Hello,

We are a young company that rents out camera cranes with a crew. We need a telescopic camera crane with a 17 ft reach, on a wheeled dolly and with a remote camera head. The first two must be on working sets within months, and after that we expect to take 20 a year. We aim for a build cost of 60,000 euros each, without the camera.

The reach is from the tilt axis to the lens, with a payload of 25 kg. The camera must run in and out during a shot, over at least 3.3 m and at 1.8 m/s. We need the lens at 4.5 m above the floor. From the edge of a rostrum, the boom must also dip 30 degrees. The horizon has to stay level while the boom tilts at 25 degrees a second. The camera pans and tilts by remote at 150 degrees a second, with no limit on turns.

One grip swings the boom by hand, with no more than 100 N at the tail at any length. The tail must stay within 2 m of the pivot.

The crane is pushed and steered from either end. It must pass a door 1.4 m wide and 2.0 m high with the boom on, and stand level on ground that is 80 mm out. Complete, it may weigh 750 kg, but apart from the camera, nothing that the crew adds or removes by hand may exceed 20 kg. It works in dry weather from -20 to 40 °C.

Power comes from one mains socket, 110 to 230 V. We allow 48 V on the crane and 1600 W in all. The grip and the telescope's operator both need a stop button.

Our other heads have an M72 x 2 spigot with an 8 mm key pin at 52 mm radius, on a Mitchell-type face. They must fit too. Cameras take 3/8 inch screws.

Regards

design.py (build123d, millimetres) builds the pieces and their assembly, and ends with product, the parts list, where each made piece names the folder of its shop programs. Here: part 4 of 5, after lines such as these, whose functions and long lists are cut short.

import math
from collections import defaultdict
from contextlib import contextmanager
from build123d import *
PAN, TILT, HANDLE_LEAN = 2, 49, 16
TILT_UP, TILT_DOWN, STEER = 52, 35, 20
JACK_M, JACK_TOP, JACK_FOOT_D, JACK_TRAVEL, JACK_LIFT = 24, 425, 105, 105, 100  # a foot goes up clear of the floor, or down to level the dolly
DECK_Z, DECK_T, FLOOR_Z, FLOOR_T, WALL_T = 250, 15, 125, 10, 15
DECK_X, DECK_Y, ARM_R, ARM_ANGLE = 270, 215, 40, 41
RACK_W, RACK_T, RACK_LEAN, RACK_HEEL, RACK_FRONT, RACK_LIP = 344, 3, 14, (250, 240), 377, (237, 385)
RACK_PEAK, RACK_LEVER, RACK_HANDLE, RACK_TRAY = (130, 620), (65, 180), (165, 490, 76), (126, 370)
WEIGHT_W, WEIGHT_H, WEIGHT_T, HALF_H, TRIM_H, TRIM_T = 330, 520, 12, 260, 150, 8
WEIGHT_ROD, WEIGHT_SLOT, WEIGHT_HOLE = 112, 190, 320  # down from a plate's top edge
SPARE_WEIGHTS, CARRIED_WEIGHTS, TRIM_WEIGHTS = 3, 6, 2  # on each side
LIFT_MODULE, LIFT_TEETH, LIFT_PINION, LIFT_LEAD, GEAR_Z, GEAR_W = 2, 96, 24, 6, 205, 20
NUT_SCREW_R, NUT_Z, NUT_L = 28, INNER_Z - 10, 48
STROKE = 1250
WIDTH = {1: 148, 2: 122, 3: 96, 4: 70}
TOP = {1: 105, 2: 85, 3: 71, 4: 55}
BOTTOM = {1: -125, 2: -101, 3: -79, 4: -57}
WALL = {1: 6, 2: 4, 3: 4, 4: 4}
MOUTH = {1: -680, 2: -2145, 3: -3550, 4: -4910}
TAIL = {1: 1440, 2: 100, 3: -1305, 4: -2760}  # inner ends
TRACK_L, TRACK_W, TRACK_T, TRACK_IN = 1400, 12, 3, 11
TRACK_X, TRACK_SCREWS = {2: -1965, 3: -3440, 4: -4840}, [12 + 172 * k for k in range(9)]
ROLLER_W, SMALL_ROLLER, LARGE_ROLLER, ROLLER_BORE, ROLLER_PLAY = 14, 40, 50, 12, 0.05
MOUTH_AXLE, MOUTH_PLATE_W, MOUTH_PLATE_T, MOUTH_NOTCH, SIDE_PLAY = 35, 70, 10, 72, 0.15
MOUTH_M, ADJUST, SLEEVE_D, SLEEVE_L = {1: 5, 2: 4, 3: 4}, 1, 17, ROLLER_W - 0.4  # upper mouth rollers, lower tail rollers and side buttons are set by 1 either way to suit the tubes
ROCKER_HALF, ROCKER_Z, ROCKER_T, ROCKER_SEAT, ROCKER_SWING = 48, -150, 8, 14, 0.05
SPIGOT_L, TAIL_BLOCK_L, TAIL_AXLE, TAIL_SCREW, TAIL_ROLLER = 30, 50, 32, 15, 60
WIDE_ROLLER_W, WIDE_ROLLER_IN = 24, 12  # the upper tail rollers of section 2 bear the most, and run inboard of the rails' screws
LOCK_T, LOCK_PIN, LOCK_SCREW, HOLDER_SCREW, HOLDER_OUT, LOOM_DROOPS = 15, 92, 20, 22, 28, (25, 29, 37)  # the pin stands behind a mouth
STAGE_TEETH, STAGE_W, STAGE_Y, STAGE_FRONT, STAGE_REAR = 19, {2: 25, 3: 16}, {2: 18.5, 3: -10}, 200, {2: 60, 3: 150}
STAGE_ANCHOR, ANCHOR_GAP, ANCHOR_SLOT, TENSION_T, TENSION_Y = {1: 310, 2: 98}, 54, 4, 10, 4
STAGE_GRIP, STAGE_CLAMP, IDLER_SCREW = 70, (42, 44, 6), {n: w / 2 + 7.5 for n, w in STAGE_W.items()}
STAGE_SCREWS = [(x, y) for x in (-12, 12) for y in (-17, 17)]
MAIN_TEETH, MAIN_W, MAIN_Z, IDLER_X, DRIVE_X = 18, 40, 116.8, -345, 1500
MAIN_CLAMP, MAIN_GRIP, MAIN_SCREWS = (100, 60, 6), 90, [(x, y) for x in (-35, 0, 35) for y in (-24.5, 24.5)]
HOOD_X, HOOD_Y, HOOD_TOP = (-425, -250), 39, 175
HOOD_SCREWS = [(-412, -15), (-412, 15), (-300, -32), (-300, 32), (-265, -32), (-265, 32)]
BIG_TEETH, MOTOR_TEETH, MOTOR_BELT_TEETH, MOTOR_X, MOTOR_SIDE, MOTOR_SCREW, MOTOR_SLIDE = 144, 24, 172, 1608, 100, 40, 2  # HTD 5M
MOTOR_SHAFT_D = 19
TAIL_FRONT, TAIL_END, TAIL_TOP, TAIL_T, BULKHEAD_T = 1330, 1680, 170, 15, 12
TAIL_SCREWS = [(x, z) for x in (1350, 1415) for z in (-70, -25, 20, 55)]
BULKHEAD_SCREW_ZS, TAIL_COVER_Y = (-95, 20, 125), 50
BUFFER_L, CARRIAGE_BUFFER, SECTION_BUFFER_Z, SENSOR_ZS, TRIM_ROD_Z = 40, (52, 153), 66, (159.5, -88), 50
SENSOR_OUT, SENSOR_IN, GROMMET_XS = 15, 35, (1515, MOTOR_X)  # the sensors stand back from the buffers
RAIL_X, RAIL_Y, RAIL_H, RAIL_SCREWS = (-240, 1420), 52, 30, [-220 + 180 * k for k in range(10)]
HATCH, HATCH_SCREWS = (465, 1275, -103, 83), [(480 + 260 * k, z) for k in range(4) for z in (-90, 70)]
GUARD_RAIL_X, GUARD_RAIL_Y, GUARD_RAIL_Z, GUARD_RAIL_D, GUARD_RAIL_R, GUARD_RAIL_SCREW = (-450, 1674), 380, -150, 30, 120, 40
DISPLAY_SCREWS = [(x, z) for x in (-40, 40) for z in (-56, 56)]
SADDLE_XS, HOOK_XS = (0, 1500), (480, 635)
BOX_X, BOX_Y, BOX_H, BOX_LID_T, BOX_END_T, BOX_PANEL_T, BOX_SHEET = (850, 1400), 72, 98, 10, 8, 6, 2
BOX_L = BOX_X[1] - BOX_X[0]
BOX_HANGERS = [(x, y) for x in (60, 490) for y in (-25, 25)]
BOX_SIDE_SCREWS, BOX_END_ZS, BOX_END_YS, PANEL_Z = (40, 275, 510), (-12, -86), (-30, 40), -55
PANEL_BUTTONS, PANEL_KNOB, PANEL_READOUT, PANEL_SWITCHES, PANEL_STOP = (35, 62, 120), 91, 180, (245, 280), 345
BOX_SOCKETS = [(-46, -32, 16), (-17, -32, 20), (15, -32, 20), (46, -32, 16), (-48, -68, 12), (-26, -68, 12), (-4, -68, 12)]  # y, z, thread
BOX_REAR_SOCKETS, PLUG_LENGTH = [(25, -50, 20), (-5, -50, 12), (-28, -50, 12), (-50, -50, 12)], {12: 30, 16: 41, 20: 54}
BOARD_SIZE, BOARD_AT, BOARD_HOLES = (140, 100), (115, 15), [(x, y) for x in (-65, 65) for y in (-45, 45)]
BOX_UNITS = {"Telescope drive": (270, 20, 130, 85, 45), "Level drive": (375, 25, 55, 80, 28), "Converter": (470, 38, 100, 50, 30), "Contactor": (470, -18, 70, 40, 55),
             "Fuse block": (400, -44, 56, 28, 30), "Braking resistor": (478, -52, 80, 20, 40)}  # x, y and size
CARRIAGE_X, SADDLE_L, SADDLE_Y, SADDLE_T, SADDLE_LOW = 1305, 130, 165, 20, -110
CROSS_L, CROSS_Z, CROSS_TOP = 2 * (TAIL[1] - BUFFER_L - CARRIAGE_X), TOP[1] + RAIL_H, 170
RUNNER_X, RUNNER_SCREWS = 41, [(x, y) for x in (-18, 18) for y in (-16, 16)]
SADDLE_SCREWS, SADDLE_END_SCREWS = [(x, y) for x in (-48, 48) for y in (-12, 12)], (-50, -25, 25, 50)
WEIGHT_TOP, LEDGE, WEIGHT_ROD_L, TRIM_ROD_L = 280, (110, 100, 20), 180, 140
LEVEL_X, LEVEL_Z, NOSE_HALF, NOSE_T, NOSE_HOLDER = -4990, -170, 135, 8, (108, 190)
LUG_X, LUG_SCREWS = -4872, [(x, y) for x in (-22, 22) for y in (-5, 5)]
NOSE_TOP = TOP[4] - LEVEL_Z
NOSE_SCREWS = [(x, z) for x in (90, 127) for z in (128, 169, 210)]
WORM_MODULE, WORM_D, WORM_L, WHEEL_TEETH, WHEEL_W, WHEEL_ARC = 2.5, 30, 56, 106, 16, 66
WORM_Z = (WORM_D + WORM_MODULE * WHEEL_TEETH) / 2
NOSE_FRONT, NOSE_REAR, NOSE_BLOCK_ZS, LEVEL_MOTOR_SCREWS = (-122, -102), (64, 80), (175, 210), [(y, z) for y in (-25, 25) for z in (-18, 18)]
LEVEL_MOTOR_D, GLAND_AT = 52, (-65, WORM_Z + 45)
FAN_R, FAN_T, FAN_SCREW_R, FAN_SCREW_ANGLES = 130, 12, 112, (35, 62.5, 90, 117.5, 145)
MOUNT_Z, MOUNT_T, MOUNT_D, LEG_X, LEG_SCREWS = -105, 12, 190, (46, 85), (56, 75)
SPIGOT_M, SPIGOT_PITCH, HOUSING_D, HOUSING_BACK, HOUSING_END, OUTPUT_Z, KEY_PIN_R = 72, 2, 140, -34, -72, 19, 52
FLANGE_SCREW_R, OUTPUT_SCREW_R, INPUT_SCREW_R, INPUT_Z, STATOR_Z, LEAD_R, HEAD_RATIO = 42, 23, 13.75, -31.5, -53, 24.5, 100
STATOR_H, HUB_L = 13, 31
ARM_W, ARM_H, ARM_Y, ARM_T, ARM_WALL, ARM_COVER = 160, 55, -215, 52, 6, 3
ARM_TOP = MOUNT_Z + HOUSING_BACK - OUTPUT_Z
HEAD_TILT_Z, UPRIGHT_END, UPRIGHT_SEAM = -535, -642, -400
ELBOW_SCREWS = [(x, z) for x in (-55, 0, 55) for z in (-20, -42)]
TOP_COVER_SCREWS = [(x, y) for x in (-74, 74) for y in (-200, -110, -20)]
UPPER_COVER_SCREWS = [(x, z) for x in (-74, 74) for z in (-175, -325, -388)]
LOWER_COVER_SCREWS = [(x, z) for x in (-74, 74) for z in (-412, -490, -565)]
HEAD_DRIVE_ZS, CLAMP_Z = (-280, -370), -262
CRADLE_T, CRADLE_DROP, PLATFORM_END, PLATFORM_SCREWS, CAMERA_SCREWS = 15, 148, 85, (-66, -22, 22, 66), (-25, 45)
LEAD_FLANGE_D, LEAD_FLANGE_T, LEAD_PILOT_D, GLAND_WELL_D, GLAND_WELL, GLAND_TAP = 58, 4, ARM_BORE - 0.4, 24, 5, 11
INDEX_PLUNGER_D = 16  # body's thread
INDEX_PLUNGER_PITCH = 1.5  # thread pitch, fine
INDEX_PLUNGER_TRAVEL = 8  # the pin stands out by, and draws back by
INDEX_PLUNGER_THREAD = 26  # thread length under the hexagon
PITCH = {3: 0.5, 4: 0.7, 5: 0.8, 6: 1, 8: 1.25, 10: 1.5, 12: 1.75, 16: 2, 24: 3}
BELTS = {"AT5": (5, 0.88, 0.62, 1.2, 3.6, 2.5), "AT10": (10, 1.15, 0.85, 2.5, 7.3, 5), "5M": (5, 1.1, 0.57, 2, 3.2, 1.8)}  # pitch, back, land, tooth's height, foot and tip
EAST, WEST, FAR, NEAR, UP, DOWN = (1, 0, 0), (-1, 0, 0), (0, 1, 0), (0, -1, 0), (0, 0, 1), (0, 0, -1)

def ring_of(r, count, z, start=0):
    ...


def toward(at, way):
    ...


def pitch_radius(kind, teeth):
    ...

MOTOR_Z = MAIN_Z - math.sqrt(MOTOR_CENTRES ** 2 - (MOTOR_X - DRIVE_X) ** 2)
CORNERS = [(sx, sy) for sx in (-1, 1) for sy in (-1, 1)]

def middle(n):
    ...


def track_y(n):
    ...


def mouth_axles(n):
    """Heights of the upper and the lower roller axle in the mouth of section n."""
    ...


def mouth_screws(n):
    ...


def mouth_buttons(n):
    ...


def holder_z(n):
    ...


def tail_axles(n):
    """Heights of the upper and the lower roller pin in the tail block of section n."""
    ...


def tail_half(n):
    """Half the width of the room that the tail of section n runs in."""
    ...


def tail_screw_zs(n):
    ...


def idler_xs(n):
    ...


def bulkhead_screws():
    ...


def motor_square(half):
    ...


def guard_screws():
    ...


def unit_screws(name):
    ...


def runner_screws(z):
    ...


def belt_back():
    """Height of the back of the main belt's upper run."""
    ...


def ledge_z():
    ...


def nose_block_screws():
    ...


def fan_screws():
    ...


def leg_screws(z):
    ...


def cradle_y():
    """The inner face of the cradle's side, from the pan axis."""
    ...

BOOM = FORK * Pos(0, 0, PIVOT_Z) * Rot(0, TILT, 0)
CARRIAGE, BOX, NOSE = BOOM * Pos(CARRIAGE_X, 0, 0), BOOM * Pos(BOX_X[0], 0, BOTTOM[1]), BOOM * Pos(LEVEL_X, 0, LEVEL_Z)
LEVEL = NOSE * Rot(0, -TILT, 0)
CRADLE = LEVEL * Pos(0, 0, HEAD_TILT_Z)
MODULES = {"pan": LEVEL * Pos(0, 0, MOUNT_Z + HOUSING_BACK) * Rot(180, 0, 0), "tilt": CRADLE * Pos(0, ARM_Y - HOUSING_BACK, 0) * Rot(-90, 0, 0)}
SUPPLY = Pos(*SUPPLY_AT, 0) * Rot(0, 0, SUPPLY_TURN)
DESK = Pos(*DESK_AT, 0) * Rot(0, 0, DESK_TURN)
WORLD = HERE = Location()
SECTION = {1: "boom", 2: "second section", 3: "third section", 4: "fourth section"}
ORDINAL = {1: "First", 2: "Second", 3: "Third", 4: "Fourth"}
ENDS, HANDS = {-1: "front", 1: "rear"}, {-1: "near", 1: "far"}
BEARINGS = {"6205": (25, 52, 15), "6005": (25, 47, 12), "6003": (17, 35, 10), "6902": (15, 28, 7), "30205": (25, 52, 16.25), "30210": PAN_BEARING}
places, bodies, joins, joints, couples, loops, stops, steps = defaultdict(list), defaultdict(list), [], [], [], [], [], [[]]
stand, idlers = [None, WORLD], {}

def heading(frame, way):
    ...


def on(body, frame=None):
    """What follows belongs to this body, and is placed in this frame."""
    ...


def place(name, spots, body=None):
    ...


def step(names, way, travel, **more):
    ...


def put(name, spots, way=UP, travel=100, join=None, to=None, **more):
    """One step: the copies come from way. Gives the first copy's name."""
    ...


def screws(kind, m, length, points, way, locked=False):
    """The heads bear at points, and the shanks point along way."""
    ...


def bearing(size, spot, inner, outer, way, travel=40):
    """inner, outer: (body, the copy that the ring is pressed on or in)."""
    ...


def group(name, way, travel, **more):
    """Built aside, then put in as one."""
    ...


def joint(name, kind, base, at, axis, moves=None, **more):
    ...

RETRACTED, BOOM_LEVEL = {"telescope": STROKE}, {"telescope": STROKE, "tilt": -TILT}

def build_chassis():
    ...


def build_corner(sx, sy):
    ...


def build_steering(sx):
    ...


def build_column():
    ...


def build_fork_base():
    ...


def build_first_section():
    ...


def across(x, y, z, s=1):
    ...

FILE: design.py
def slide_in(n):
    """Section n, with its tracks, tail rollers and belt grip, goes in at the mouth of the one outside it."""
    on(SECTION[n], BOOM)
    with group(SECTION[n], WEST, TAIL[n] - MOUTH[n - 1] + 100):
        put(f"{ORDINAL[n]} section", [(MOUTH[n], 0, 0)])
        for z, way in ((TOP[n], UP), (BOTTOM[n], DOWN)):
            put("Track", [Pos(TRACK_X[n], s * track_y(n), z) * Rot(90 - 90 * way[2], 0, 0) for s in (-1, 1)], way, 20)
            screws("Countersunk", 3, 6, [(TRACK_X[n] + x, s * track_y(n), z + way[2] * TRACK_T) for x in TRACK_SCREWS for s in (-1, 1)], (0, 0, -way[2]), locked=True)
        body = put(f"{ORDINAL[n]} tail block", [(TAIL[n], 0, 0)], EAST, 40)
        half, x = tail_half(n), TAIL[n] + TAIL_AXLE
        for s in (-1, 1):
            screws("Button", 5, 12, [(TAIL[n] - TAIL_SCREW, s * WIDTH[n] / 2, z) for z in tail_screw_zs(n)], (0, -s, 0), locked=True)
        for z, lower in zip(tail_axles(n), (False, True)):
            pin = put(f"Dowel pin 12x{2 * half - 6:g}", [across(x, 3 - half, z)], FAR, 2 * half, "press", body)
            for s in (-1, 1):
                spot = Location(Plane((x + ADJUST * lower, s * (half - 8 - ROLLER_W), z), x_dir=EAST, z_dir=(0, s, 0)))
                if lower:
                    put("Eccentric sleeve", [spot], (0, s, 0), 25, "glue", pin)
                if n == 2 and not lower:
                    y = half - 8 - WIDE_ROLLER_IN
                    put("Wide tail roller", [across(x, s * (y - WIDE_ROLLER_W), z, s)], (0, s, 0), 45)
                    put(f"Spacer 12x18x{WIDE_ROLLER_IN}", [across(x, s * y, z, s)], (0, s, 0), 25)
                else:
                    put("Lower tail roller" if lower else "Tail roller", [spot], (0, s, 0), 25)
                put("Roller cap", [across(x, s * (half - 8), z, s)], (0, s, 0), 10, "press", pin)
        if n < 4:
            fit_idler(n, 1)
        if n == 2:
            x, face = TAIL[n] - MAIN_GRIP, TOP[n] + 2 + sum(BELTS["AT10"][1:4])
            put("Main pad", [(x, 0, TOP[n])], UP, 10)
            put("Main clamp", [(x, 0, face)], UP, 10)
            screws("Countersunk", 4, 16, [(x + u, v, face + MAIN_CLAMP[2]) for u, v in MAIN_SCREWS], DOWN, locked=True)
        else:
            x, y, face = TAIL[n] - STAGE_GRIP, STAGE_Y[n - 1], BOTTOM[n] - 6 - sum(BELTS["AT5"][1:4])
            put("Grip pad", [(x, y, BOTTOM[n] - 6)], DOWN, 10)
            put("Grip clamp", [Pos(x, y, face) * Rot(180, 0, 0)], DOWN, 10)
            screws("Button", 4, 20, [(x + u, y + v, face - STAGE_CLAMP[2]) for u, v in STAGE_SCREWS], UP, locked=True)
    joint("telescope" if n == 2 else SECTION[n], "slide", SECTION[n - 1], ((MOUTH[n - 1] + TAIL[n]) / 2, 0, middle(n)), EAST, SECTION[n],
            **({"range": [0, STROKE]} if n == 2 else {}))


def build_mouth(n):
    """The rollers, buttons and plates at the mouth of section n, and the anchor of the next section's belt."""
    on(SECTION[n], BOOM * Pos(MOUTH[n], 0, 0))
    half, tube, inner, (high, low) = WIDTH[n] / 2, f"{ORDINAL[n]} section-1", track_y(n + 1) - ROLLER_W / 2, mouth_axles(n)
    if n < 3:
        floor, y, rear = BOTTOM[n] + WALL[n], STAGE_Y[n + 1], STAGE_ANCHOR[n] + ANCHOR_GAP
        for x, turn in ((rear, 0), (STAGE_ANCHOR[n], 180)):
            put("Anchor pad", [(x, y, floor)], WEST, x + 40)
            put("Anchor clamp", [(x, y, floor + 2 + sum(BELTS["AT5"][1:4]))], WEST, x + 40)
            put("Tension block", [Pos(x, y, BOTTOM[n]) * Rot(0, 0, turn)], DOWN, 15)
            screws("Button", 4, 25, [(x + u, y + v, BOTTOM[n] - TENSION_T) for u, v in STAGE_SCREWS], UP, locked=True)
        screws("Cap", 5, 70, [(rear + STAGE_CLAMP[0] / 2, y - TENSION_Y, BOTTOM[n] - TENSION_T / 2)], WEST, locked=True)
    for z, roller, way in ((high, "Upper roller", UP), (low, "Lower roller", DOWN)):
        with group(f"{ORDINAL[n].lower()} mouth's {roller.lower()}s", way, 60):
            if n == 1 and way == DOWN:
                on("rocker")
                axle = put("Rocker axle", [across(MOUTH_AXLE, 0, ROCKER_Z)])
                put("Rocker", [(MOUTH_AXLE, -inner - ROLLER_W - ROCKER_T / 2, ROCKER_Z)], NEAR, 40, "press", axle)
                xs = [MOUTH_AXLE + s * ROCKER_HALF for s in (-1, 1)]
                put(roller, [across(x, -inner, z, -1) for x in xs], FAR, 20)
                put("Rocker pin", [across(x, 0, z) for x in xs], FAR, 30)
                put(roller, [across(x, inner, z) for x in xs], FAR, 30)
                put("Rocker", [(MOUTH_AXLE, inner + ROLLER_W + ROCKER_T / 2, ROCKER_Z)], FAR, 40, "press", axle)
                for s in (-1, 1):
                    put("Spacer 12x18x8.5", [across(MOUTH_AXLE, s * (inner + ROLLER_W + ROCKER_T), ROCKER_Z, s)], (0, s, 0), 25)
                joint("rocker", "hinge", SECTION[n], (MOUTH_AXLE, 0, ROCKER_Z), FAR, range=[-ROCKER_SWING, ROCKER_SWING], holds_by="load")
                on(SECTION[n])
                continue
            put(f"{ORDINAL[n]} mouth axle", [across(MOUTH_AXLE, 0, z)])
            for s in (-1, 1):
                put(roller, [across(MOUTH_AXLE, s * inner, z, s)], (0, s, 0), 50)
                put("Spacer 12x18x17", [across(MOUTH_AXLE, s * (inner + ROLLER_W), z, s)], (0, s, 0), 35)
    for s in (-1, 1):
        put("Side button", [across(x, s * (half - ADJUST), z, -s) for x, z in mouth_buttons(n)], (0, s, 0), 20, "press", tube)
        put(f"{ORDINAL[n]} mouth plate", [(0, s * (half + MOUTH_PLATE_T / 2), 0)], (0, s, 0), 20)
        screws("Button", MOUTH_M[n], 16, [(x, s * (half + MOUTH_PLATE_T), z) for x, z in mouth_screws(n)], (0, -s, 0), locked=True)
        put("Set screw M6x10", [across(x, s * (half + MOUTH_PLATE_T - ADJUST), z, s) for x, z in mouth_buttons(n)], (0, s, 0), 15)
        put("Set screw M5x20", [(MOUTH_AXLE, s * (half + MOUTH_PLATE_T / 2), high + ROLLER_BORE / 2 + 20)], UP, 25)
    loom_holder(MOUTH_AXLE, -half - MOUTH_PLATE_T, holder_z(n))
    if n > 1:
        put("Lock plate", [(LOCK_PIN, 0, TOP[n])], UP, 20)
        screws("Button", 4, 20, [(LOCK_PIN, s * LOCK_SCREW, TOP[n] + LOCK_T) for s in (-1, 1)], DOWN, locked=True)
        lock, seat = f"{SECTION[n]}'s transport lock", (LOCK_PIN, 0, TOP[n] + LOCK_T)
        unit = place("Transport lock body", [seat]) + place("Transport lock plunger", [Pos(*seat) * Pos(0, 0, INDEX_PLUNGER_TRAVEL)], lock)
        step(unit, UP, 30)
        joint(lock, "slide", SECTION[n], seat, UP, range=[-INDEX_PLUNGER_TRAVEL, 0], holds_by=unit, after=RETRACTED)


def loom_holder(x, y, z):
    put("Loom holder", [(x, y, z)], NEAR, 20)
    screws("Button", 5, 12, [(x, y - 7, z + s * HOLDER_SCREW) for s in (-1, 1)], FAR)


def wind(name, spot):
    names = place(name, [spot])
    steps[-1].append({"put": names, "in_place": "wound"})
    return names[0]


def fit_idler(n, k):
    """The front (0) or rear (1) idler in the floor of section n."""
    x, y, z, body = idler_xs(n)[k], STAGE_Y[n], BOTTOM[n], f"{SECTION[n]}'s {('front', 'rear')[k]} idler"
    on(SECTION[n], BOOM)
    with group(body, DOWN, 40):
        put(f"{ORDINAL[n]} idler pin", [Pos(x, y, z) * Rot(90, 0, 0)])
        on(body)
        idlers[n, k] = put(f"{ORDINAL[n]} stage idler", [across(x, y, z)], FAR, 40)
    on(SECTION[n])
    screws("Button", 4, 8, [(x, y + s * IDLER_SCREW[n], z - 3) for s in (-1, 1)], UP, locked=True)
    joint(body, "hinge", SECTION[n], (x, y, z), FAR)


def build_tail():
    half = WIDTH[1] / 2
    on("boom", BOOM)
    for s in (-1, 1):
        step(place("Profile rail", [(RAIL_X[0], s * RAIL_Y, TOP[1])]) + place("Rail runner", [(CARRIAGE_X + x, s * RAIL_Y, TOP[1]) for x in (-RUNNER_X, RUNNER_X)],
                "carriage"), UP, 60)
        screws("Cap", 5, 16, [(x, s * RAIL_Y, TOP[1] + 10) for x in RAIL_SCREWS], DOWN)
    with group("bulkhead", EAST, 60):
        put("Bulkhead", [(TAIL[1], 0, 0)])
        put("End buffer", [toward((TAIL[1], y, z), WEST) for y, z in ((0, SECTION_BUFFER_Z), (-CARRIAGE_BUFFER[0], CARRIAGE_BUFFER[1]), CARRIAGE_BUFFER)], WEST, 20)
        put("Limit sensor", [toward((TAIL[1], 0, z), WEST) for z in SENSOR_ZS], WEST, 40)
        put("Sensor nut", [Location(Plane((TAIL[1] + BULKHEAD_T, 0, z), x_dir=FAR, z_dir=EAST)) for z in SENSOR_ZS], EAST, 30)
    stops.extend([{"joint": "telescope", "at": STROKE, "between": ["Second tail block-1", "End buffer-1"]},
            {"joint": "telescope", "at": 0, "between": ["Carriage block-1", "End buffer-2"]}])
    plate_screws = lambda s, spots: screws("Countersunk", 6, 20 if spots is TAIL_SCREWS else 25, [(x, s * (half + TAIL_T - 1), z) for x, z in spots], (0, -s, 0), locked=True)
    far = put("Far tail plate", [(DRIVE_X, half, 0)], FAR, 20)
    with group("tail end", EAST, 40):
        put("Tail end plate", [(TAIL_END - BULKHEAD_T, 0, 0)])
        put("Trim rod", [toward((TAIL_END + 108, 0, TRIM_ROD_Z), EAST)], EAST, 40)
        put("Trim rod nut", [toward((TAIL_END - BULKHEAD_T, 0, TRIM_ROD_Z), WEST)], WEST, 30)
    plate_screws(1, TAIL_SCREWS)
    plate_screws(1, bulkhead_screws())
    shaft_at, motor_at = Pos(DRIVE_X, 0, MAIN_Z) * Rot(-90, 0, 0), Pos(MOTOR_X, half, MOTOR_Z) * Rot(-90, 0, 0)
    motor = place("Telescope motor", [motor_at]) + place("Telescope motor shaft", [motor_at], "motor shaft")
    step(motor, NEAR, 80)
    screws("Cap", 6, 20, [(DRIVE_X + x, half + TAIL_T - 6, z) for x, z in motor_square(MOTOR_SCREW)], NEAR, locked=True)
    on("drive shaft")
    with group("drive shaft", NEAR, 80):
        shaft = put("Drive shaft", [shaft_at])
        put("Key 8x7x20", [shaft_at * Pos(8.5, 0, 0)], EAST, 15, "press", shaft)
        pulley = put("Main pulley", [shaft_at], FAR, 160)
        put("Spacer 25x32x50", [shaft_at * Pos(0, 0, half - 50)], FAR, 110)
        bearing("6005", shaft_at * Pos(0, 0, half), ("drive shaft", shaft), ("boom", far), FAR, 60)
        bearing("6005", shaft_at * Pos(0, 0, -half - 12), ("drive shaft", shaft), ("boom", "Near tail plate-1"), NEAR)
    on("boom")
    put("Near tail plate", [(DRIVE_X, -half, 0)], NEAR, 60)
    plate_screws(-1, TAIL_SCREWS)
    plate_screws(-1, bulkhead_screws())
    put("Guard back", [(DRIVE_X, half + TAIL_T, 0)], FAR, 50)
    belt_y = half + TAIL_T + 23
    on("drive shaft")
    put("Spacer 25x32x12.5", [shaft_at * Pos(0, 0, half + 12)], FAR, 50)
    put("Key 8x7x20", [shaft_at * Pos(8.5, 0, belt_y)], EAST, 15, "press", shaft)
    big = put("Large pulley", [shaft_at * Pos(0, 0, belt_y)], FAR, 40)
    put("End washer M8", [shaft_at * Pos(0, 0, belt_y + 13.5)], FAR, 10)
    screws("Button", 8, 16, [(DRIVE_X, belt_y + 15.5, MAIN_Z)], NEAR, locked=True)
    on("motor shaft")
    small_at = motor_at * Pos(0, 0, belt_y - half)
    small = put("Motor pulley", [small_at], FAR, 40)
    put("Set screw M5x6", [small_at * toward((0, MOTOR_SHAFT_D / 2 + 6, 0), FAR)], heading(small_at, FAR), 15)
    on("boom")
    belt = wind("Motor belt", Location(Plane((DRIVE_X, belt_y, MAIN_Z), x_dir=(MOTOR_X - DRIVE_X, 0, MOTOR_Z - MAIN_Z), z_dir=FAR)))
    put("Belt guard", [(DRIVE_X, half + TAIL_T + 2, 0)], FAR, 60)
    screws("Button", 5, 20, [(DRIVE_X + x, half + TAIL_T + 7, z) for x, z in guard_screws()], NEAR)
    joint("drive shaft", "hinge", "boom", (DRIVE_X, 0, MAIN_Z), FAR)
    joint("motor shaft", "hinge", "boom", (MOTOR_X, half - 20, MOTOR_Z), FAR)
    couples.append({"follows": "motor shaft", "drive": "drive shaft", "between": [small, big], "belt": belt})
    on("boom", BOOM * Pos(MOTOR_X, -half - TAIL_T, MOTOR_Z))
    put("Motor cover", [HERE], NEAR, 40)
    screws("Cap", 4, 45, [(x - MOTOR_X + DRIVE_X, -32, z - MOTOR_Z) for x, z in motor_square(MOTOR_SIDE / 2 + 4)], FAR)
    put("Display", [Pos(0, -36, 0) * Rot(90, 0, 0)], NEAR, 10)
    screws("Cap", 4, 12, [(x, -42, z) for x, z in DISPLAY_SCREWS], FAR)
    on("boom", BOOM)
    return pulley


def build_carriage(pulley):
    half = WIDTH[1] / 2
    on("boom", BOOM)
    with group("front pulley", UP, 60):
        put("Pulley hood", [(IDLER_X, 0, TOP[1])])
        on("front pulley")
        idler = put("Front pulley", [across(IDLER_X, 0, MAIN_Z)], DOWN, 60)
        on("boom")
        put("Pulley axle", [Pos(IDLER_X, 0, MAIN_Z) * Rot(-90, 0, 0)], FAR, 90)
        screws("Cap", 5, 90, [(HOOD_X[0], s * (HOOD_Y - 8.5), MAIN_Z) for s in (-1, 1)], EAST, locked=True)
    screws("Cap", 6, 70, [(x, y, HOOD_TOP - 6) for x, y in HOOD_SCREWS], DOWN)
    joint("front pulley", "hinge", "boom", (IDLER_X, 0, MAIN_Z), FAR)
    on("carriage", CARRIAGE)
    face = belt_back() - sum(BELTS["AT10"][1:4])
    with group("carriage block", UP, 60):
        put("Carriage block", [(0, 0, CROSS_Z)])
        clamp = put("Main clamp", [Pos(0, 0, face) * Rot(180, 0, 0)], DOWN, 20)
        screws("Countersunk", 4, 20, [(x, y, face - MAIN_CLAMP[2]) for x, y in MAIN_SCREWS], UP, locked=True)
    screws("Cap", 5, 30, runner_screws(CROSS_TOP - 10), DOWN, locked=True)
    joint("carriage", "slide", "boom", (0, 0, TOP[1] + 10), EAST)
    on("boom", BOOM)
    belt = wind("Main belt", Pos(IDLER_X, 0, MAIN_Z) * Rot(90, 0, 0))
    # One belt: its lower run draws the second section, its upper run the carriage. Where a belt is clamped to a slide, the couple names the clamp
    couples.append({"follows": "drive shaft", "drive": "telescope", "ratio": -math.degrees(1 / pitch_radius("AT10", MAIN_TEETH)), "between": [pulley, "Main clamp-1"]})
    couples.append({"follows": "front pulley", "drive": "drive shaft", "between": [idler, pulley], "belt": belt})
    couples.append({"follows": "carriage", "drive": "telescope", "ratio": -1, "between": [clamp, "Main clamp-1"]})
    put("Tail top cover", [(TAIL[1], 0, TAIL_TOP)], UP, 20)
    screws("Button", 4, 10, [(x, s * (TAIL_COVER_Y - 20), TAIL_TOP + 2) for x in (TAIL[1] + BULKHEAD_T / 2, TAIL_END - BULKHEAD_T / 2) for s in (-1, 1)], DOWN)
    with group("tail bottom cover", DOWN, 20):
        cover = put("Tail bottom cover", [(TAIL[1], 0, BOTTOM[1])])
        put("Sheet grommet", [(x, 0, BOTTOM[1]) for x in GROMMET_XS], DOWN, 10, "snap", cover)
    screws("Button", 6, 12, [(TAIL[1] + BULKHEAD_T / 2, s * GUARD_RAIL_SCREW, BOTTOM[1] - 2) for s in (-1, 1)], UP)
    put("Weight knob", [toward((TAIL_END + 76, 0, TRIM_ROD_Z), EAST)], EAST, 40)
    put("Service cover", [(HATCH[0], -half, 0)], NEAR, 20)
    screws("Button", 4, 6, [(x, -half - 2, z) for x, z in HATCH_SCREWS], FAR)  # their tips stay inside the wall, on which the roller caps slide
    put("Cable hook", [toward((x, 0, BOTTOM[1]), DOWN) for x in HOOK_XS], DOWN, 20)
    on("carriage", CARRIAGE)
    put("Carriage top", [(0, 0, CROSS_TOP)], UP, 20)
    screws("Countersunk", 8, 35, [(x, y, CROSS_TOP + SADDLE_T) for x, y in SADDLE_SCREWS], DOWN)
    for s in (-1, 1):
        on("carriage", CARRIAGE * Pos(0, s * (SADDLE_Y + SADDLE_T), 0) * Rot(0, 0, 90 + 90 * s))
        with group(HANDS[s] + " carriage side", NEAR, 20):
            put("Carriage side", [HERE])
            put("Weight ledge", [(0, 0, ledge_z())], NEAR, 20)
            screws("Countersunk", 8, 35, [(x, SADDLE_T, ledge_z()) for x in (-38, 0, 38)], NEAR)
        screws("Countersunk", 8, 35, [(x, 0, CROSS_TOP + SADDLE_T / 2) for x in SADDLE_END_SCREWS], FAR)
        put("Weight rod", [toward((0, SADDLE_T - WEIGHT_ROD_L, WEIGHT_TOP - WEIGHT_ROD), NEAR)], NEAR, 30)  # set with thread lock; the second knob locks the first


def load_carriage():
    for s in (-1, 1):
        on("carriage", CARRIAGE * Pos(0, s * (SADDLE_Y + SADDLE_T), WEIGHT_TOP) * Rot(0, 0, 90 + 90 * s))
        for k in range(1, CARRIED_WEIGHTS + 1):
            put("Weight", [(0, -k * WEIGHT_T, 0)], NEAR, 150)
        for k in range(1, TRIM_WEIGHTS + 1):
            stack = CARRIED_WEIGHTS * WEIGHT_T + k * TRIM_T
            put("Trim weight", [(0, -stack, 0)], NEAR, 110)
        put("Weight knob", [toward((0, -stack, -WEIGHT_ROD), NEAR)], NEAR, 100)
        put("Weight knob", [toward((0, -stack - 30, -WEIGHT_ROD), NEAR) * Rot(0, 0, 30)], NEAR, 70)


def build_guard_rails():
    on("boom", BOOM)
    put("Rail bracket", [(x, 0, GUARD_RAIL_Z) for x in GUARD_RAIL_X], DOWN, 20)
    for s in (-1, 1):
        put("Guard rail", [Pos(GUARD_RAIL_X[0], 0, GUARD_RAIL_Z) * Rot(90 - 90 * s, 0, 0)], (0, s, 0), 80)
    screws("Cap", 6, 50, [(x, s * GUARD_RAIL_SCREW, BOTTOM[1] - 44) for x in GUARD_RAIL_X for s in (-1, 1)], UP)
    put("Rail saddle", [(x, -GUARD_RAIL_Y, GUARD_RAIL_Z) for x in SADDLE_XS], UP, 50)
    put("Saddle knob", [across(x, -GUARD_RAIL_Y - GUARD_RAIL_D / 2 - 16, GUARD_RAIL_Z, -1) for x in SADDLE_XS], NEAR, 25)
    top = GUARD_RAIL_Z + GUARD_RAIL_D / 2 + 12
    put("Hand control", [(SADDLE_XS[1], -GUARD_RAIL_Y, top)], UP, 20)
    screws("Cap", 4, 50, [(SADDLE_XS[1] + x, -GUARD_RAIL_Y, top + 40) for x in (-35, 35)], DOWN)


def build_box():
    on("boom", BOX)
    put("Box lid", [HERE], DOWN, 20)
    screws("Button", 6, 16, [(x, y, -BOX_LID_T) for x, y in BOX_HANGERS], UP)
    floor, ends = BOX_SHEET - BOX_H, (BOX_END_T / 2, BOX_L - BOX_END_T / 2)
    with group("electronics box", DOWN, 110):
        put("Box tray", [HERE])
        front = put("Box front", [HERE], UP, 110)
        put("Box back", [(BOX_L - BOX_END_T, 0, 0)], UP, 110)
        screws("Button", 4, 8, [(x, y, -BOX_H) for x in ends for y in BOX_END_YS], UP)
        for name, (x, y, *_) in BOX_UNITS.items():
            put(name, [(x, y, floor)], UP, 110)
            screws("Button", 4, 8, [(*p, -BOX_H) for p in unit_screws(name)], UP)
        posts = [(BOARD_AT[0] + x, BOARD_AT[1] + y) for x, y in BOARD_HOLES]
        put("Standoff", [(*p, floor) for p in posts], UP, 110)
        screws("Button", 3, 6, [(*p, -BOX_H) for p in posts], UP)
        put("Controller board", [(*BOARD_AT, floor + 12)], UP, 100)
        screws("Button", 3, 6, [(*p, floor + 13.6) for p in posts], DOWN)
        for y, z, m in BOX_SOCKETS:
            put(f"Socket M{m}", [toward((0, y, z), WEST)], WEST, 30)
        put("D socket", [Location(Plane((0, 38, -68), x_dir=FAR, z_dir=WEST))], WEST, 30, "snap", front)
        for y, z, m in BOX_REAR_SOCKETS:
            put(f"Socket M{m}", [toward((BOX_L, y, z), EAST)], EAST, 30)
        panel = put("Box panel", [(0, -BOX_Y, 0)], NEAR, 20)
        screws("Button", 4, 12, [(x, -BOX_Y, z) for x in ends for z in BOX_END_ZS], FAR)
        facing = lambda x: Pos(x, -BOX_Y, PANEL_Z) * Rot(90, 0, 0)
        put("Push button", [facing(x) for x in PANEL_BUTTONS], NEAR, 35)
        put("Damping knob", [facing(PANEL_KNOB)], NEAR, 35)
        put("Readout", [facing(PANEL_READOUT)], NEAR, 30, "snap", panel)
        put("Rocker switch", [facing(x) for x in PANEL_SWITCHES], NEAR, 30, "snap", panel)
        put("Emergency stop", [facing(PANEL_STOP)], NEAR, 50)
    screws("Button", 4, 12, [(x, -BOX_Y, -BOX_LID_T / 2) for x in BOX_SIDE_SCREWS], FAR)
    screws("Button", 4, 8, [(x, BOX_Y, -BOX_LID_T / 2) for x in BOX_SIDE_SCREWS], NEAR)


def build_nose():
    half, body = WIDTH[4] / 2, SECTION[4]
    along = lambda x: Location(Plane((x, 0, WORM_Z), x_dir=DOWN, z_dir=EAST))
    on(body, NOSE)
    with group("worm drive", WEST, 200):
        rear = put("Worm block", [(sum(NOSE_REAR) / 2, 0, WORM_Z)])
        bearing("6003", along(NOSE_REAR[0]), ("worm", "Worm-1"), (body, rear), WEST)
        spot = Location(Plane((NOSE_REAR[1], 0, WORM_Z), x_dir=FAR, z_dir=WEST))
        worm_at = along(0) * Rot(0, 0, WHEEL_TEETH * TILT % 360)
        step(place("Level motor", [spot]) + place("Level motor shaft", [worm_at * Pos(0, 0, NOSE_REAR[1]) * Rot(180, 0, 0)], "worm"), EAST, 40)
        screws("Cap", 4, 20, [(NOSE_REAR[1] + 5, y, WORM_Z + z) for y, z in LEVEL_MOTOR_SCREWS], WEST, locked=True)
        on("worm")
        worm = put("Worm", [worm_at], WEST, 40)
        put("Set screw M5x6", [worm_at * toward((10, 0, NOSE_REAR[0] - 7), EAST)], heading(worm_at, EAST), 15)
        on(body)
        bearing("6003", along(NOSE_FRONT[1] - 10), ("worm", worm), (body, "Nose front-1"), WEST)
        put("Nose front", [(sum(NOSE_FRONT) / 2, 0, WORM_Z)], WEST, 20)
    joint("worm", "hinge", body, (NOSE_REAR[0] + 5, 0, WORM_Z), EAST)
    with group("level bracket", DOWN, 60):
        on("level", LEVEL)
        axle = put("Level axle", [across(0, 0, 0)])
        put("Level cheek", [(0, (WHEEL_W + FAN_T) / 2, 0)], FAR, 50, "press", axle)
        sector = put("Worm sector", [Location(Plane((0, 0, 0), x_dir=UP, z_dir=NEAR))], NEAR, 30)
        put("Level cheek", [(0, -(WHEEL_W + FAN_T) / 2, 0)], NEAR, 50, "press", axle)
        screws("Button", 6, 50, [(x, -WHEEL_W / 2 - FAN_T, z) for x, z in fan_screws()], FAR)
        put("Lock nut M6", [across(x, WHEEL_W / 2 + FAN_T, z) for x, z in fan_screws()], FAR, 20)
        put("Mount ring", [(0, 0, MOUNT_Z)], DOWN, 20)
        screws("Countersunk", 6, 25, leg_screws(MOUNT_Z), UP, locked=True)
        put("Junction box", [Pos(-93, 0, MOUNT_Z) * Rot(180, 0, 0)], DOWN, 20)
        screws("Button", 4, 20, [(-80, y, MOUNT_Z + MOUNT_T) for y in (-28, 28)], DOWN)
    for s in (-1, 1):
        on(body, NOSE)
        plate = put("Nose plate", [(0, s * (half + NOSE_T / 2), 0)], (0, s, 0), 20)
        screws("Button", 4, 12, [(x, s * (half + NOSE_T), z) for x, z in NOSE_SCREWS], (0, -s, 0), locked=True)
        screws("Button", 5, 16, [(x, s * (half + NOSE_T), z) for x, z in nose_block_screws()], (0, -s, 0), locked=True)
        put("Cable gland" if s < 0 else "Blanking plug", [across(GLAND_AT[0], s * (half + NOSE_T), GLAND_AT[1], s)], (0, s, 0), 15)
        bearing("6902", across(0, s * half, 0, s), ("level", axle), (body, plate), (0, s, 0))
        on("level")
        put("End washer M6", [across(0, s * (half + NOSE_T), 0, s)], (0, s, 0), 10)
        screws("Button", 6, 12, [(0, s * (half + NOSE_T + 1.6), 0)], (0, -s, 0), locked=True)
    on(body)
    put("Nose cover", [(0, 0, NOSE_TOP)], UP, 20)
    screws("Button", 4, 10, [(sum(span) / 2, y, NOSE_TOP + 2) for span in (NOSE_FRONT, NOSE_REAR) for y in (-14, 14)], DOWN)
    put("Nose lug", [(LUG_X - LEVEL_X, 0, NOSE_TOP)], UP, 20)
    screws("Cap", 4, 20, [(LUG_X - LEVEL_X + x, y, NOSE_TOP + 16) for x, y in LUG_SCREWS], DOWN, locked=True)
    loom_holder(NOSE_HOLDER[0], -half - NOSE_T, NOSE_HOLDER[1])
    joint("level", "hinge", body, (0, 0, 0), FAR, range=[TILT - TILT_UP, TILT + TILT_DOWN])
    couples.append({"follows": "worm", "drive": "level", "ratio": -WHEEL_TEETH, "between": [worm, sector]})


def build_module(axis, fixed, moving):
    """Housing, reducer, frameless motor, encoder and slip ring of one head axis."""
    rotor = f"head {axis} rotor"
    on(fixed, MODULES[axis])
    housing = put("Head housing", [HERE])
    put("Dowel pin 8x18", [toward((0, -KEY_PIN_R, HOUSING_BACK + 11), DOWN)], DOWN, 20, "press", housing)
    case, output, shaft = place("Reducer housing", [HERE]) + place("Reducer output", [HERE], moving) + place("Reducer input", [HERE], rotor)
    step([case, output, shaft], UP, 60)
    screws("Cap", 3, 16, ring_of(FLANGE_SCREW_R, 12, 8), DOWN, locked=True)
    on(rotor)
    hub = put("Rotor hub", [(0, 0, INPUT_Z)], DOWN, 50)
    screws("Cap", 3, 35, ring_of(INPUT_SCREW_R, 3, INPUT_Z - HUB_L), UP, locked=True)
    motor = place("Head stator", [(0, 0, STATOR_Z)], fixed) + place("Head rotor", [(0, 0, STATOR_Z - 2)])
    step(motor, DOWN, 45)
    joins.extend([[motor[0], housing, "glue"], [motor[1], hub, "glue"]])
    put("Head encoder ring", [(0, 0, STATOR_Z - 7)], DOWN, 25, "glue", hub)
    on(fixed)
    put("Head encoder reader", [(0, 0, STATOR_Z - 9)], DOWN, 25, "glue", housing)
    cap = put("Housing cap", [(0, 0, HOUSING_END)], DOWN, 15, "press", housing)
    put("Grommet", [(0, s * LEAD_R, HOUSING_END - 3) for s in (-1, 1)], DOWN, 15, "press", cap)
    put("Slip ring", [(0, 0, HOUSING_END - 3)], DOWN, 50)
    screws("Button", 3, 10, ring_of(13, 2, HOUSING_END - 5.5), UP)
    joint(f"head {axis}", "hinge", fixed, (0, 0, 10), UP, moving)
    joint(rotor, "hinge", fixed, (0, 0, -10), UP)
    couples.append({"follows": rotor, "drive": f"head {axis}", "ratio": -HEAD_RATIO, "between": [shaft, output], "unit": True})


def gland_z(wall):
    """Where a lead tube's gland seats, in its module."""
    return OUTPUT_Z + wall + LEAD_FLANGE_T - GLAND_WELL


def fit_lead_tube(axis, moving, wall, screw_length):
    """The tube goes in over the slip ring's lead, the output's screws clamp it together with the wall, and the gland is closed on the lead."""
    on(moving, MODULES[axis])
    put(f"{axis.title()} lead tube", [(0, 0, OUTPUT_Z + wall)], UP, 70)
    screws("Cap", 4, screw_length, ring_of(OUTPUT_SCREW_R, 8, OUTPUT_Z + wall + LEAD_FLANGE_T), DOWN, locked=True)
    put("Cable gland", [(0, 0, gland_z(wall))], UP, 15)

def build_head():
    outer = ARM_Y - ARM_T
    on("head", LEVEL)
    with group("head", DOWN, 70):
        build_module("pan", "level", "head")
        on("head", LEVEL * Pos(0, 0, ARM_TOP))
        put("Head top arm", [HERE], DOWN, 20)
        fit_lead_tube("pan", "head", ARM_WALL, 16)
        on("head", LEVEL * Pos(0, 0, ARM_TOP))
        put("Top arm cover", [(0, 0, -ARM_H)], DOWN, 20)
        screws("Countersunk", 3, 8, [(x, y, -ARM_H) for x, y in TOP_COVER_SCREWS], UP)
        on("head", LEVEL)
        put("Head upright", [(0, ARM_Y, 0)], NEAR, 20)
        screws("Cap", 6, 20, [(x, ARM_Y - 8, ARM_TOP + z) for x, z in ELBOW_SCREWS], FAR, locked=True)
        with group("tilt module", FAR, 60):
            build_module("tilt", "head", "cradle")
        on("head", LEVEL)
        put("Castle nut", [across(0, ARM_Y - 8, HEAD_TILT_Z, -1)], NEAR, 60)
        put("Head drive", [Pos(0, ARM_Y - 8, z) * Rot(90, 0, 0) for z in HEAD_DRIVE_ZS], NEAR, 60)
        screws("Cap", 3, 25, [(x, ARM_Y - 26, z) for x in (-30, 30) for z in HEAD_DRIVE_ZS], FAR)
        for name, spots in (("Upper arm cover", UPPER_COVER_SCREWS), ("Lower arm cover", LOWER_COVER_SCREWS)):
            put(name, [(0, outer, 0)], NEAR, 20)
            screws("Countersunk", 3, 8, [(x, outer - ARM_COVER, z) for x, z in spots], FAR)
        put("Arm clamp", [(0, outer - ARM_COVER, CLAMP_Z)], NEAR, 20)
        screws("Button", 4, 16, [(sx * 58, outer - ARM_COVER - 10, CLAMP_Z + sz * 30) for sx, sz in CORNERS], FAR)
        on("cradle", CRADLE)
        with group("cradle", FAR, 20):
            put("Cradle side", [(0, cradle_y() - CRADLE_T, 0)])
            put("Camera platform", [(0, 0, -CRADLE_DROP)], FAR, 20)
            screws("Cap", 6, 30, [(x, cradle_y() - CRADLE_T, CRADLE_T / 2 - CRADLE_DROP) for x in PLATFORM_SCREWS], FAR, locked=True)
        fit_lead_tube("tilt", "cradle", CRADLE_T, 25)
    on("level", LEVEL)
    put("Castle nut", [(0, 0, MOUNT_Z + MOUNT_T)], UP, 40, path=[[0, 0, 37], [120 * v for v in heading(LEVEL, NEAR)]])
    on("cradle", CRADLE)
    put("Camera", [(0, 0, CRADLE_T - CRADLE_DROP)], FAR, 200)
    put("Camera screw", [toward((x, 0, -CRADLE_DROP), DOWN) for x in CAMERA_SCREWS], DOWN, 30)


def build_rack(s):
    frame = Rot(0, 0, 90 - 90 * s)
    tray_at = Pos(0, *RACK_HEEL) * Rot(RACK_LEAN, 0, 0)
    on("dolly", frame)
    with group(HANDS[s] + " rack", FAR, 60):
        tray = put("Rack tray", [tray_at])
        sides = [put("Rack side", [(sx * (RACK_W - RACK_T) / 2, 0, 0)], (sx, 0, 0), 20, "weld", tray) for sx in (-1, 1)]
        for name, spot, way in (("Rack front", (0, RACK_FRONT, RACK_LIP[0]), FAR), ("Rack flange", (0, DECK_Y, RACK_LEVER[1]), DOWN)):
            joins.append([put(name, [spot], way, 80, "weld", sides[0]), sides[1], "weld"])
        for sx, plate in zip((-1, 1), sides):
            put("Rack handle", [Location(Plane((sx * RACK_W / 2, *RACK_HANDLE[:2]), x_dir=(sx, 0, 0), z_dir=(0, -sx, 0)))], (sx, 0, 0), 20, "weld", plate)
    put("Rack lever", [Pos(sx * RACK_LEVER[0], DECK_Y + RACK_T, RACK_LEVER[1]) * Rot(-90, 0, turn) for sx, turn in ((-1, -15), (1, 30))], FAR, 25)
    on("dolly", frame * tray_at)
    mat, behind = put("Rack mat", [(0, RACK_TRAY[0] / 2, 0)], UP, 160, "glue", tray), tray
    for k in range(SPARE_WEIGHTS + 1):
        name, high = ("Weight", WEIGHT_H) if k < SPARE_WEIGHTS else ("Half weight", HALF_H)
        plate = put(name, [(0, k * WEIGHT_T, RACK_T + high)], (0, 0.5, 0.87), 400, "rests", mat)
        joins.append([plate, behind, "rests"])
        behind = plate


def build():
    build_chassis()
    for sx, sy in CORNERS:
        build_corner(sx, sy)
    build_column()
    for sx in (-1, 1):
        build_steering(sx)
    build_fork_base()
    build_first_section()
    for n in (2, 3, 4):
        slide_in(n)
        build_mouth(n - 1)
        if n > 2:
            fit_idler(n - 1, 0)
    for n in (2, 3):
        on(SECTION[n], BOOM)
        belt = wind(f"{ORDINAL[n]} stage belt", Pos(idler_xs(n)[0], STAGE_Y[n], BOTTOM[n]) * Rot(90, 0, 0))
        front, rear = (f"{SECTION[n]}'s {end} idler" for end in ("front", "rear"))
        # the belt's outer run is anchored, so its inner run moves the next section by as much again
        couples.append({"follows": SECTION[n + 1], "drive": "telescope" if n == 2 else SECTION[n], "ratio": 1, "between": [f"Grip clamp-{n - 1}", belt]})
        couples.append({"follows": front, "drive": SECTION[n + 1], "ratio": math.degrees(1 / pitch_radius("AT5", STAGE_TEETH)), "between": [idlers[n, 0], f"Grip clamp-{n - 1}"]})
        couples.append({"follows": rear, "drive": front, "between": [idlers[n, 1], idlers[n, 0]], "belt": belt})
    build_carriage(build_tail())
    build_box()
    build_nose()
    build_head()
    load_carriage()
    build_guard_rails()
    for s in (-1, 1):
        build_rack(s)
    on("dolly", SUPPLY)
    put("Power supply", [HERE], UP, 100)
    on("dolly", DESK)
    put("Control desk", [HERE], UP, 100)


# ================================================================ pieces
AL, AL_SHEET, STAINLESS, STEEL = "aluminium 6061-T6", "aluminium 5052-H32", "stainless steel 303", "mild steel S235"
ALLOY = "alloy steel 42CrMo4"  # bought as quenched and tempered bar, 650 MPa yield
BLACK, RED, BLUE, BRIGHT = "#17181b anodised", "#a3142a anodised", "#1d2a78 anodised", "anodised aluminium"
POWDER, ZINC = "#1b1b1d paint", "#cdd6d8 zinc"
MADE = [
    (AL, BLACK, "Deck, Chassis floor, Side wall, Chassis rib, Knuckle, Steering hub, Brake bracket, Wheel, Column foot, Outer column, Inner column, Nut carrier, "
                "Column collar, Upper column collar, Stay collar, Stay lug, Lower cage disc, Upper cage disc, Cage post, Fork base, Fork cheek, Brake cheek, Tilt cap, Encoder cap, "
                "Pan brake block, Buffer ear, Front buffer ear, First section, Second section, Third section, Fourth section, Guard rail, Tension block, "
                "Second tail block, Third tail block, Fourth tail block, Anchor pad, Grip pad, Main pad, Trunnion plate, Pulley hood, "
                "Near tail plate, Far tail plate, Bulkhead, Tail end plate, Motor cover, Rail bracket, Rail saddle, Box lid, Box back, Carriage block, "
                "Nose front, Nose lug, Lock plate, Worm block, Head housing, Castle nut, Rotor hub, Housing cap, Head top arm, "
                "Top arm cover, Head upright, Upper arm cover, Lower arm cover, Arm clamp, Cradle side, Camera platform, Pan lead tube, Tilt lead tube"),
    (AL, BRIGHT, "Column cap, Rocker, Carriage top, Carriage side, Weight ledge"),
    (AL, RED, "Weight knob"),
    ("acetal (POM)", "#c0281e plastic", "Loom holder"),
    (AL, BLUE, "Box front, Box panel"),
    (AL_SHEET, BLACK, "Service cover, Tail top cover, Tail bottom cover, Guard back, Box tray, Nose cover"),
    (STAINLESS, "stainless steel", "Kingpin, Hub pin, Jack carrier, Jack nut, Rocker pin, Eccentric sleeve, Level axle"),
    ("stainless steel 304", "stainless steel", "Pan disc, Pan cap, Brake sector"),
    (ALLOY, "blackened steel", "Track, Stub axle, First mouth axle, Second mouth axle, Third mouth axle, Rocker axle, Second idler pin, Third idler pin, Pulley axle"),
    (STEEL, POWDER, "Steering arm, Pitman arm, Tie rod, Handle eye, Handle rail, Handle rung, Handle bar, Rack tray, Rack side, Rack front, Rack flange, Rack handle"),
    (STEEL, POWDER, "First mouth plate, Second mouth plate, Third mouth plate, Nose plate, Level cheek, Mount ring"),
    (STEEL, ZINC, "Weight, Half weight, Trim weight"),
    (ALLOY, "steel", "Pan post, Trunnion, Drive shaft, Lift gear, Lift pinion, Worm"),
    ("phosphor bronze", "bronze", "Worm sector"),
    ("brass C360", "brass", "Brake pad, Brake anvil"),
    ("acetal (POM)", "black plastic", "Column bush, Guide ring, Side button, Roller cap"),
    ("PA12", "#1b1b1d plastic", "Belt guard"),
    ("FR4", "green", "Controller board"),
]


def thread(male, d, pitch, start, end):
    return {"male": male, "d": d, "pitch": pitch, "from": list(start), "to": list(end)}


def shank(m, length, pitch=None, start=0):
    return [thread(True, m, pitch or PITCH[m], (0, 0, start), (0, 0, -length))]


def tapped(m, points, z0, z1):
    return [thread(False, m, PITCH[m], (x, y, z0), (x, y, z1)) for x, y, *_ in points]


def unit(name, material, finish, grams, threads=None, **more):
    return {"bought": name, "material": material, "finish": finish, "grams": grams, **({"threads": threads} if threads else {}), **more}


def piece_list():
    pieces = {name: {"folder": name.lower().replace(" ", "_"), "material": material, "finish": finish} for material, finish, names in MADE for name in names.split(", ")}
    pieces["Head housing"]["threads"] = [thread(True, SPIGOT_M, SPIGOT_PITCH, (0, 0, HOUSING_END), (0, 0, HOUSING_BACK - 4))]
    pieces["Castle nut"]["threads"] = [thread(False, SPIGOT_M, SPIGOT_PITCH, (0, 0, 0), (0, 0, 14))]
    for name in places:  # screws with thread lock are class 10.9, the others A2-70; set screws have thread lock too
        kind, size = name.split()[0], name.split()[-1]
        if kind in ("Cap", "Button", "Countersunk"):
            pieces[name] = {"bought": f"{dict(Cap='ISO4762', Button='ISO7380', Countersunk='ISO10642')[kind]} {size}",
                    "finish": "blackened steel" if "lock" in name else "stainless steel"}
        elif kind == "Set":
            pieces[name] = {"bought": f"ISO4026 {size}"}
        elif kind == "Dowel":
            pieces[name] = {"bought": f"ISO2338 {size}"}
        elif kind == "Key":
            pieces[name] = unit(f"parallel key DIN 6885 A {size}", "steel C45", "steel", 9)
        elif kind == "Spacer":
            bore, outside, length = map(float, size.split("x"))
            pieces[name] = unit(f"spacer sleeve {size}", "steel", "steel", round((outside ** 2 - bore ** 2) * length * 0.0062))
        elif kind == "Bearing":
            size = name.split()[1]
            bore, outside, width = BEARINGS[size]
            pieces[name] = unit(f"taper roller bearing {size}, {bore} x {outside} x {width}", "bearing steel 100Cr6", "ground steel",
                    round((outside ** 2 - bore ** 2) * width * 0.0022)) if len(size) == 5 else {"bought": f"BEARING {size}"}
    lead = "trapezoidal lead screw Tr 30 x 6, ends turned, with flanged bronze nut"
    rail, jack = "profile rail and carriage 20, standard, 1660 long, 17.8 kN", "levelling screw M24 x 425 with foot 105"
    servo = "brushless servo motor 100 mm, 48 V, 750 W, 4 N m, 12 N m peak, 1800 rpm, with encoder and 6 N m spring brake"
    gear_motor = "brushless planetary gear motor 52 mm, 48 V 400 W, 7 to 1, 6 N m, 550 rpm, with encoder"
    reducer, encoder = "strain wave reducer, hollow unit 20, 100 to 1, 40 N m, bore 21", "absolute rotary encoder 44 mm, 17 bit, 24 V"
    plunger = "index plunger M16x1.5, pin 8, travel 8, with rest position"
    frameless = "frameless servo motor kit 48 V, stator 60 x 13, 0.65 N m, 1.8 N m peak, 4000 rpm"
    pan_ring, head_ring = "magnetic encoder ring and reader 127, bore 100, 51200 steps", "magnetic encoder ring and reader 41, bore 33, absolute 18 bit"
    return pieces | {
        "Pinion bush": unit("flanged bush 20 x 23 x 21", "bronze", "bronze", 22),
        "Kingpin bush": unit("flanged bush 25 x 28 x 21", "bronze", "bronze", 28),
        "Lift screw": unit(lead, "steel C45", "steel", 2800, tapped(8, [(0, 0)], GEAR_Z - DECK_Z + 1, GEAR_Z - DECK_Z + 23)
                + tapped(10, [(0, 0)], NUT_Z + NUT_L - DECK_Z, NUT_Z + NUT_L - DECK_Z - 22)),
        "Lift nut": unit(lead, "bronze", "bronze", 650),
        "End washer M8": unit("large washer 8.4 x 30 x 2", "steel", "zinc steel", 10),
        "End washer M6": unit("large washer 6.4 x 18 x 1.6", "stainless steel", "stainless steel", 3),
        "Kingpin washer": unit("large washer 10.5 x 36 x 3", "stainless steel", "stainless steel", 22),
        "Shaft collar": unit("press-on shaft collar 20 x 32 x 14", "steel", "zinc steel", 54),
        "Eye bolt": unit("eye bolt DIN 580 M10", "stainless steel", "stainless steel", 110, shank(10, 17)),
        "Kingpin knob": unit("aluminium star knob 50, M10x20 stud", "aluminium", RED, 80, shank(10, 20)),
        "Saddle knob": unit("star knob 32, M8x16 stud", "PA6-GF30", "black plastic", 22, shank(8, 16)),
        "Wheel brake lever": unit("adjustable clamping lever M10 x 40, lever 78 mm", "zinc", RED, 150, shank(10, 40)),
        "Pan brake lever": unit("adjustable clamping lever M10 x 32 with brass tip, lever 78 mm", "zinc", "stainless steel", 150, shank(10, 32)),
        "Rack lever": unit("adjustable clamping lever M8 x 16, lever 63 mm", "zinc", "stainless steel", 80, shank(8, 16)),
        "Tyre": unit("press-on solid tyre 380 x 60, rim 290", "rubber NR", "#232325 rubber", 3300),
        "Jack screw": unit(jack, "steel", "zinc steel", 1350, [thread(True, JACK_M, PITCH[JACK_M], (0, 0, 33), (0, 0, JACK_TOP - 30))]),
        "Jack foot": unit(jack, "PA6-GF30", "black plastic", 190),
        "Rack mat": unit("rubber mat 3 mm, cut to 330 x 120", "rubber NBR", "black rubber", 150),
        "Grip": unit("handlebar grip 28 x 125", "rubber", "black rubber", 50),
        "Handle pin": unit("shoulder screw 12 x 102, M10, class 12.9", "alloy steel", "blackened steel", 105, shank(10, 114, start=-102)),
        "Tie rod screw": unit("shoulder screw 12 x 8, M10", "steel", "blackened steel", 25, shank(10, 17.3, start=-8.3)),
        "Lock nut M10": {"bought": "ISO7040 M10"},
        "Lock nut M6": {"bought": "ISO7040 M6"},
        "Sensor nut": {"bought": "ISO4035 M12x1"},
        "Trim rod nut": {"bought": "ISO4032 M16"},
        "Cable gland": {"bought": "GLAND M12"},
        "Blanking plug": unit("blanking plug M12 x 1.5", "PA6", "black plastic", 2, shank(12, 8, 1.5)),
        "Sheet grommet": unit("push-in rubber cable bush, bore 19, for a hole of 25 in 2 mm sheet", "rubber", "black rubber", 3, flexible=True),
        "Handle stop pin": unit("hardened dowel pin ISO 8734 10 x 100", "bearing steel 100Cr6", "ground steel", 61),
        "Column lock screw": unit("set screw M10 x 30 with brass tip", "steel", "blackened steel", 14, shank(10, 30)),
        "Column key": unit("dog point set screw ISO 4028 M12 x 35, with thread lock", "steel", "blackened steel", 23, shank(12, 29)),
        "Stay": unit("turnbuckle strut M10 with two rod ends, 600 long", "stainless steel", POWDER, 750),
        "Pan encoder ring": unit(pan_ring, "steel", "steel", 190),
        "Pan encoder reader": unit(pan_ring, "zinc", "black plastic", 30),
        "Tilt buffer": unit("rubber buffer 25 x 20, M6 stud", "rubber NR", "black rubber", 20, shank(6, 8)),
        "End buffer": unit("rubber buffer 30 x 40, M8 stud", "rubber NR", "black rubber", 50, shank(8, 11)),
        "Handwheel": unit("three-spoke handwheel DIN 950, 130, with M12 spindle", "aluminium", "polished aluminium", 420, shank(12, 62)),
        "Tilt encoder": unit(encoder, "aluminium", BLACK, 110),
        "Tilt encoder shaft": unit(encoder, "stainless steel", "steel", 8),
        **{name: unit(f"cast nylon track roller on ball bearing {d} x {ROLLER_W}, bore {bore}", "steel and PA12", "black plastic", grams) for name, d, bore, grams in (
            ("Tail roller", TAIL_ROLLER, ROLLER_BORE, 80), ("Lower tail roller", TAIL_ROLLER, SLEEVE_D, 75), ("Upper roller", SMALL_ROLLER, ROLLER_BORE, 45),
                ("Lower roller", LARGE_ROLLER, ROLLER_BORE, 65))},
        "Wide tail roller": unit(f"cast nylon track roller on two ball bearings {TAIL_ROLLER} x {WIDE_ROLLER_W}, bore {ROLLER_BORE}", "steel and PA12", "black plastic", 140),
        "Main clamp": unit("belt clamp plate AT10 x 40", "aluminium", "aluminium", 90),
        "Grip clamp": unit("belt clamp plate AT5, up to 25 wide", "aluminium", "aluminium", 28),
        "Anchor clamp": unit("belt clamp plate AT5, up to 25 wide, tapped", "aluminium", "aluminium", 28, tapped(4, STAGE_SCREWS, 0, STAGE_CLAMP[2])),
        "Transport lock body": unit(plunger, "zinc steel", "zinc steel", 35, shank(INDEX_PLUNGER_D, INDEX_PLUNGER_THREAD, INDEX_PLUNGER_PITCH, -1)),
        "Transport lock plunger": unit(plunger, "steel pin, blackened, with a pa6 knob", "black", 35),
        **{f"{ORDINAL[n]} stage idler": unit(f"toothed idler AT5, 19 teeth, {w} mm belt, on needle bearings with inner ring, bore 10", "aluminium", "aluminium", 2.2 * w)
            for n, w in STAGE_W.items()},
        "Front pulley": unit("toothed idler AT10, 18 teeth, 40 mm belt, on two ball bearings, bore 12", "aluminium", "aluminium", 320),
        "Main pulley": unit("timing pulley AT10, 18 teeth, 40 mm belt, bore 25, keyway", "aluminium", "aluminium", 230),
        "Large pulley": unit("timing pulley HTD 5M, 144 teeth, 25 mm belt, bore 25, keyway, webbed", "aluminium", "aluminium", 950),
        "Motor pulley": unit("timing pulley HTD 5M, 24 teeth, 25 mm belt, bore 19, keyway, tapped M5", "steel", "steel", 170,
                [thread(False, 5, PITCH[5], (0, MOTOR_SHAFT_D / 2, 0), (0, MOTOR_SHAFT_D / 2 + 6.5, 0))]),
        "Main belt": unit("timing belt AT10, 40 wide, steel cords, 3870 long", "polyurethane rubber", "#e6dfc8 rubber", 900, flexible=True),
        "Motor belt": unit("timing belt HTD 5M, 25 wide, endless, 860 long", "rubber", "black rubber", 80, flexible=True),
        "Second stage belt": unit("timing belt AT5, 25 wide, steel cords, 4065 long", "polyurethane rubber", "black rubber", 340, flexible=True),
        "Third stage belt": unit("timing belt AT5, 16 wide, steel cords, 3885 long", "polyurethane rubber", "black rubber", 210, flexible=True),
        # Each sensor sees the carriage or the second section 95 before the buffers, and holds the drive to creep speed from there.
        "Limit sensor": unit("photoelectric proximity sensor M12, 24 V, background suppression at 120 mm", "stainless steel", "steel", 25, shank(12, SENSOR_IN, 1)),
        "Telescope motor": unit(servo, "aluminium", BLACK, 4800, tapped(6, [(sx * MOTOR_SCREW, sy * MOTOR_SCREW) for sx, sy in CORNERS], 0, -14)),
        "Telescope motor shaft": unit(servo, "steel", "steel", 250),
        "Display": unit("touch display 5.7 inch, 24 V 8 W, in case", "aluminium", "#1d2447 paint", 650),
        "Profile rail": unit(rail, "bearing steel", "steel", 3650),
        "Rail runner": unit(rail, "bearing steel", "steel", 300, tapped(5, RUNNER_SCREWS, RAIL_H, RAIL_H - 6.5)),
        "Trim rod": {"bought": f"ROD M16x{TRIM_ROD_L}", "finish": "stainless steel"},
        "Weight rod": {"bought": f"ROD M16x{WEIGHT_ROD_L}", "finish": "stainless steel"},
        "Cable hook": unit("cable hook with M6 stud", "steel", POWDER, 45, shank(6, 6)),
        "Hand control": unit("hand control with speed rocker and stop button, 24 V", "aluminium", "#3a3d48 paint", 520),
        **{name: unit(title, "aluminium", "black plastic", grams, tapped(4, [(x - BOX_UNITS[name][0], 0) for x, _ in unit_screws(name)], 0, 8)) for name, title, grams in (
            ("Telescope drive", "servo drive 48 V, 25 A, 60 A peak, safe torque off, braking chopper", 620), ("Level drive", "servo drive 48 V, 12 A, 25 A peak", 160),
            ("Fuse block", "fuse block 58 V, three blade fuses: 15 A, 5 A, 5 A", 50), ("Braking resistor", "braking resistor 2.2 ohm, 100 W, in aluminium case", 130),
            ("Converter", "DC converter 48 V to 24 V, 5 A", 260), ("Contactor", "DC contactor 48 V 63 A, coil 24 V, with 40 A fuse", 300))},
        "Standoff": unit("hexagon standoff M3 x 12", "brass", "brass", 2, tapped(3, [(0, 0)], 0, 12)),
        **{f"Socket M{m}": unit(f"circular connector M{m}, panel socket with its keyed plug, {rating}", "brass", finish, 3 * m, shank(m, 18, pitch))
           for m, pitch, rating, finish in ((12, 1, "8 poles, 2 A", "nickel"), (16, 1.5, "8 poles, 8 A", "black plastic"), (20, 1.5, "4 + 8 poles, 40 A", "black plastic"))},
        "D socket": unit("D socket, 25 poles, snap-in", "PBT", "nickel", 14),
        "Push button": unit("panel push button 16 mm, 24 V", "PA6", "black plastic", 10, shank(16, 24, 1)),
        "Damping knob": unit("panel potentiometer 16 mm, 10 k, with knob", "PA6", "black plastic", 18, shank(16, 24, 1)),
        "Readout": unit("panel voltmeter 48 x 29, red LED", "ABS", "#c8321e plastic", 18),
        "Rocker switch": unit("rocker switch 22 x 30, 24 V", "PA6", "#c9ccd2 plastic", 12),
        "Emergency stop": unit("emergency stop switch for thick panels, M22, red mushroom 40, 24 V, two break contacts", "PA6", "#c0281e plastic", 60, shank(22, 42, 1.5)),
        "Level motor": unit(gear_motor, "steel", BLACK, 1800),
        "Level motor shaft": unit(gear_motor, "steel", "steel", 35),
        "Junction box": unit("junction box with head socket and inclinometer, 24 V", "aluminium", BLACK, 170, tapped(4, [(13, y) for y in (-28, 28)], 0, 10)),
        "Reducer housing": unit(reducer, "alloy steel", "grey steel", 938),
        "Reducer output": unit(reducer, "bearing steel", "bright steel", 276, tapped(4, ring_of(OUTPUT_SCREW_R, 8, 0), OUTPUT_Z, OUTPUT_Z - 8)),
        "Reducer input": unit(reducer, "alloy steel", "bright steel", 120, tapped(3, ring_of(INPUT_SCREW_R, 6, 0), INPUT_Z, INPUT_Z + 4.5)),
        "Head stator": unit(frameless, "laminated silicon steel", "copper", 175),
        "Head rotor": unit(frameless, "steel ring with neodymium magnets", "nickel", 66),
        "Head encoder ring": unit(head_ring, "steel", "steel", 12),
        "Head encoder reader": unit(head_ring, "FR4", "green", 6),
        "Grommet": unit("cable grommet for a hole of 7", "rubber NBR", "black rubber", 1),
        "Slip ring": unit("capsule slip ring 18 mm, 12 ways of 6 A and video", "PBT", "black plastic", 35),
        "Head drive": unit("servo drive 48 V, 6 A, 16 A peak", "aluminium", "#2c4f9e paint", 90),
        "Camera": unit("cinema camera with lens and dovetail plate", "aluminium", "#202124 paint", 7500,
                [thread(False, 9.525, 1.588, (x, 0, 0), (x, 0, 12)) for x in CAMERA_SCREWS]),
        "Camera screw": unit("camera screw 3/8-16 with wing", "stainless steel", "blackened steel", 35, shank(9.525, CRADLE_T + 9, 1.588)),
        "Power supply": unit("power supply in floor case, 110 to 230 V to 48 V, 1600 W, at least 88 % efficient", "aluminium", "#2a2a2d paint", 7500),
        "Control desk": unit("joystick desk for a remote head, pan and tilt, 24 V 10 W, with bus", "aluminium", "#2a2a2d paint", 3000),
    }
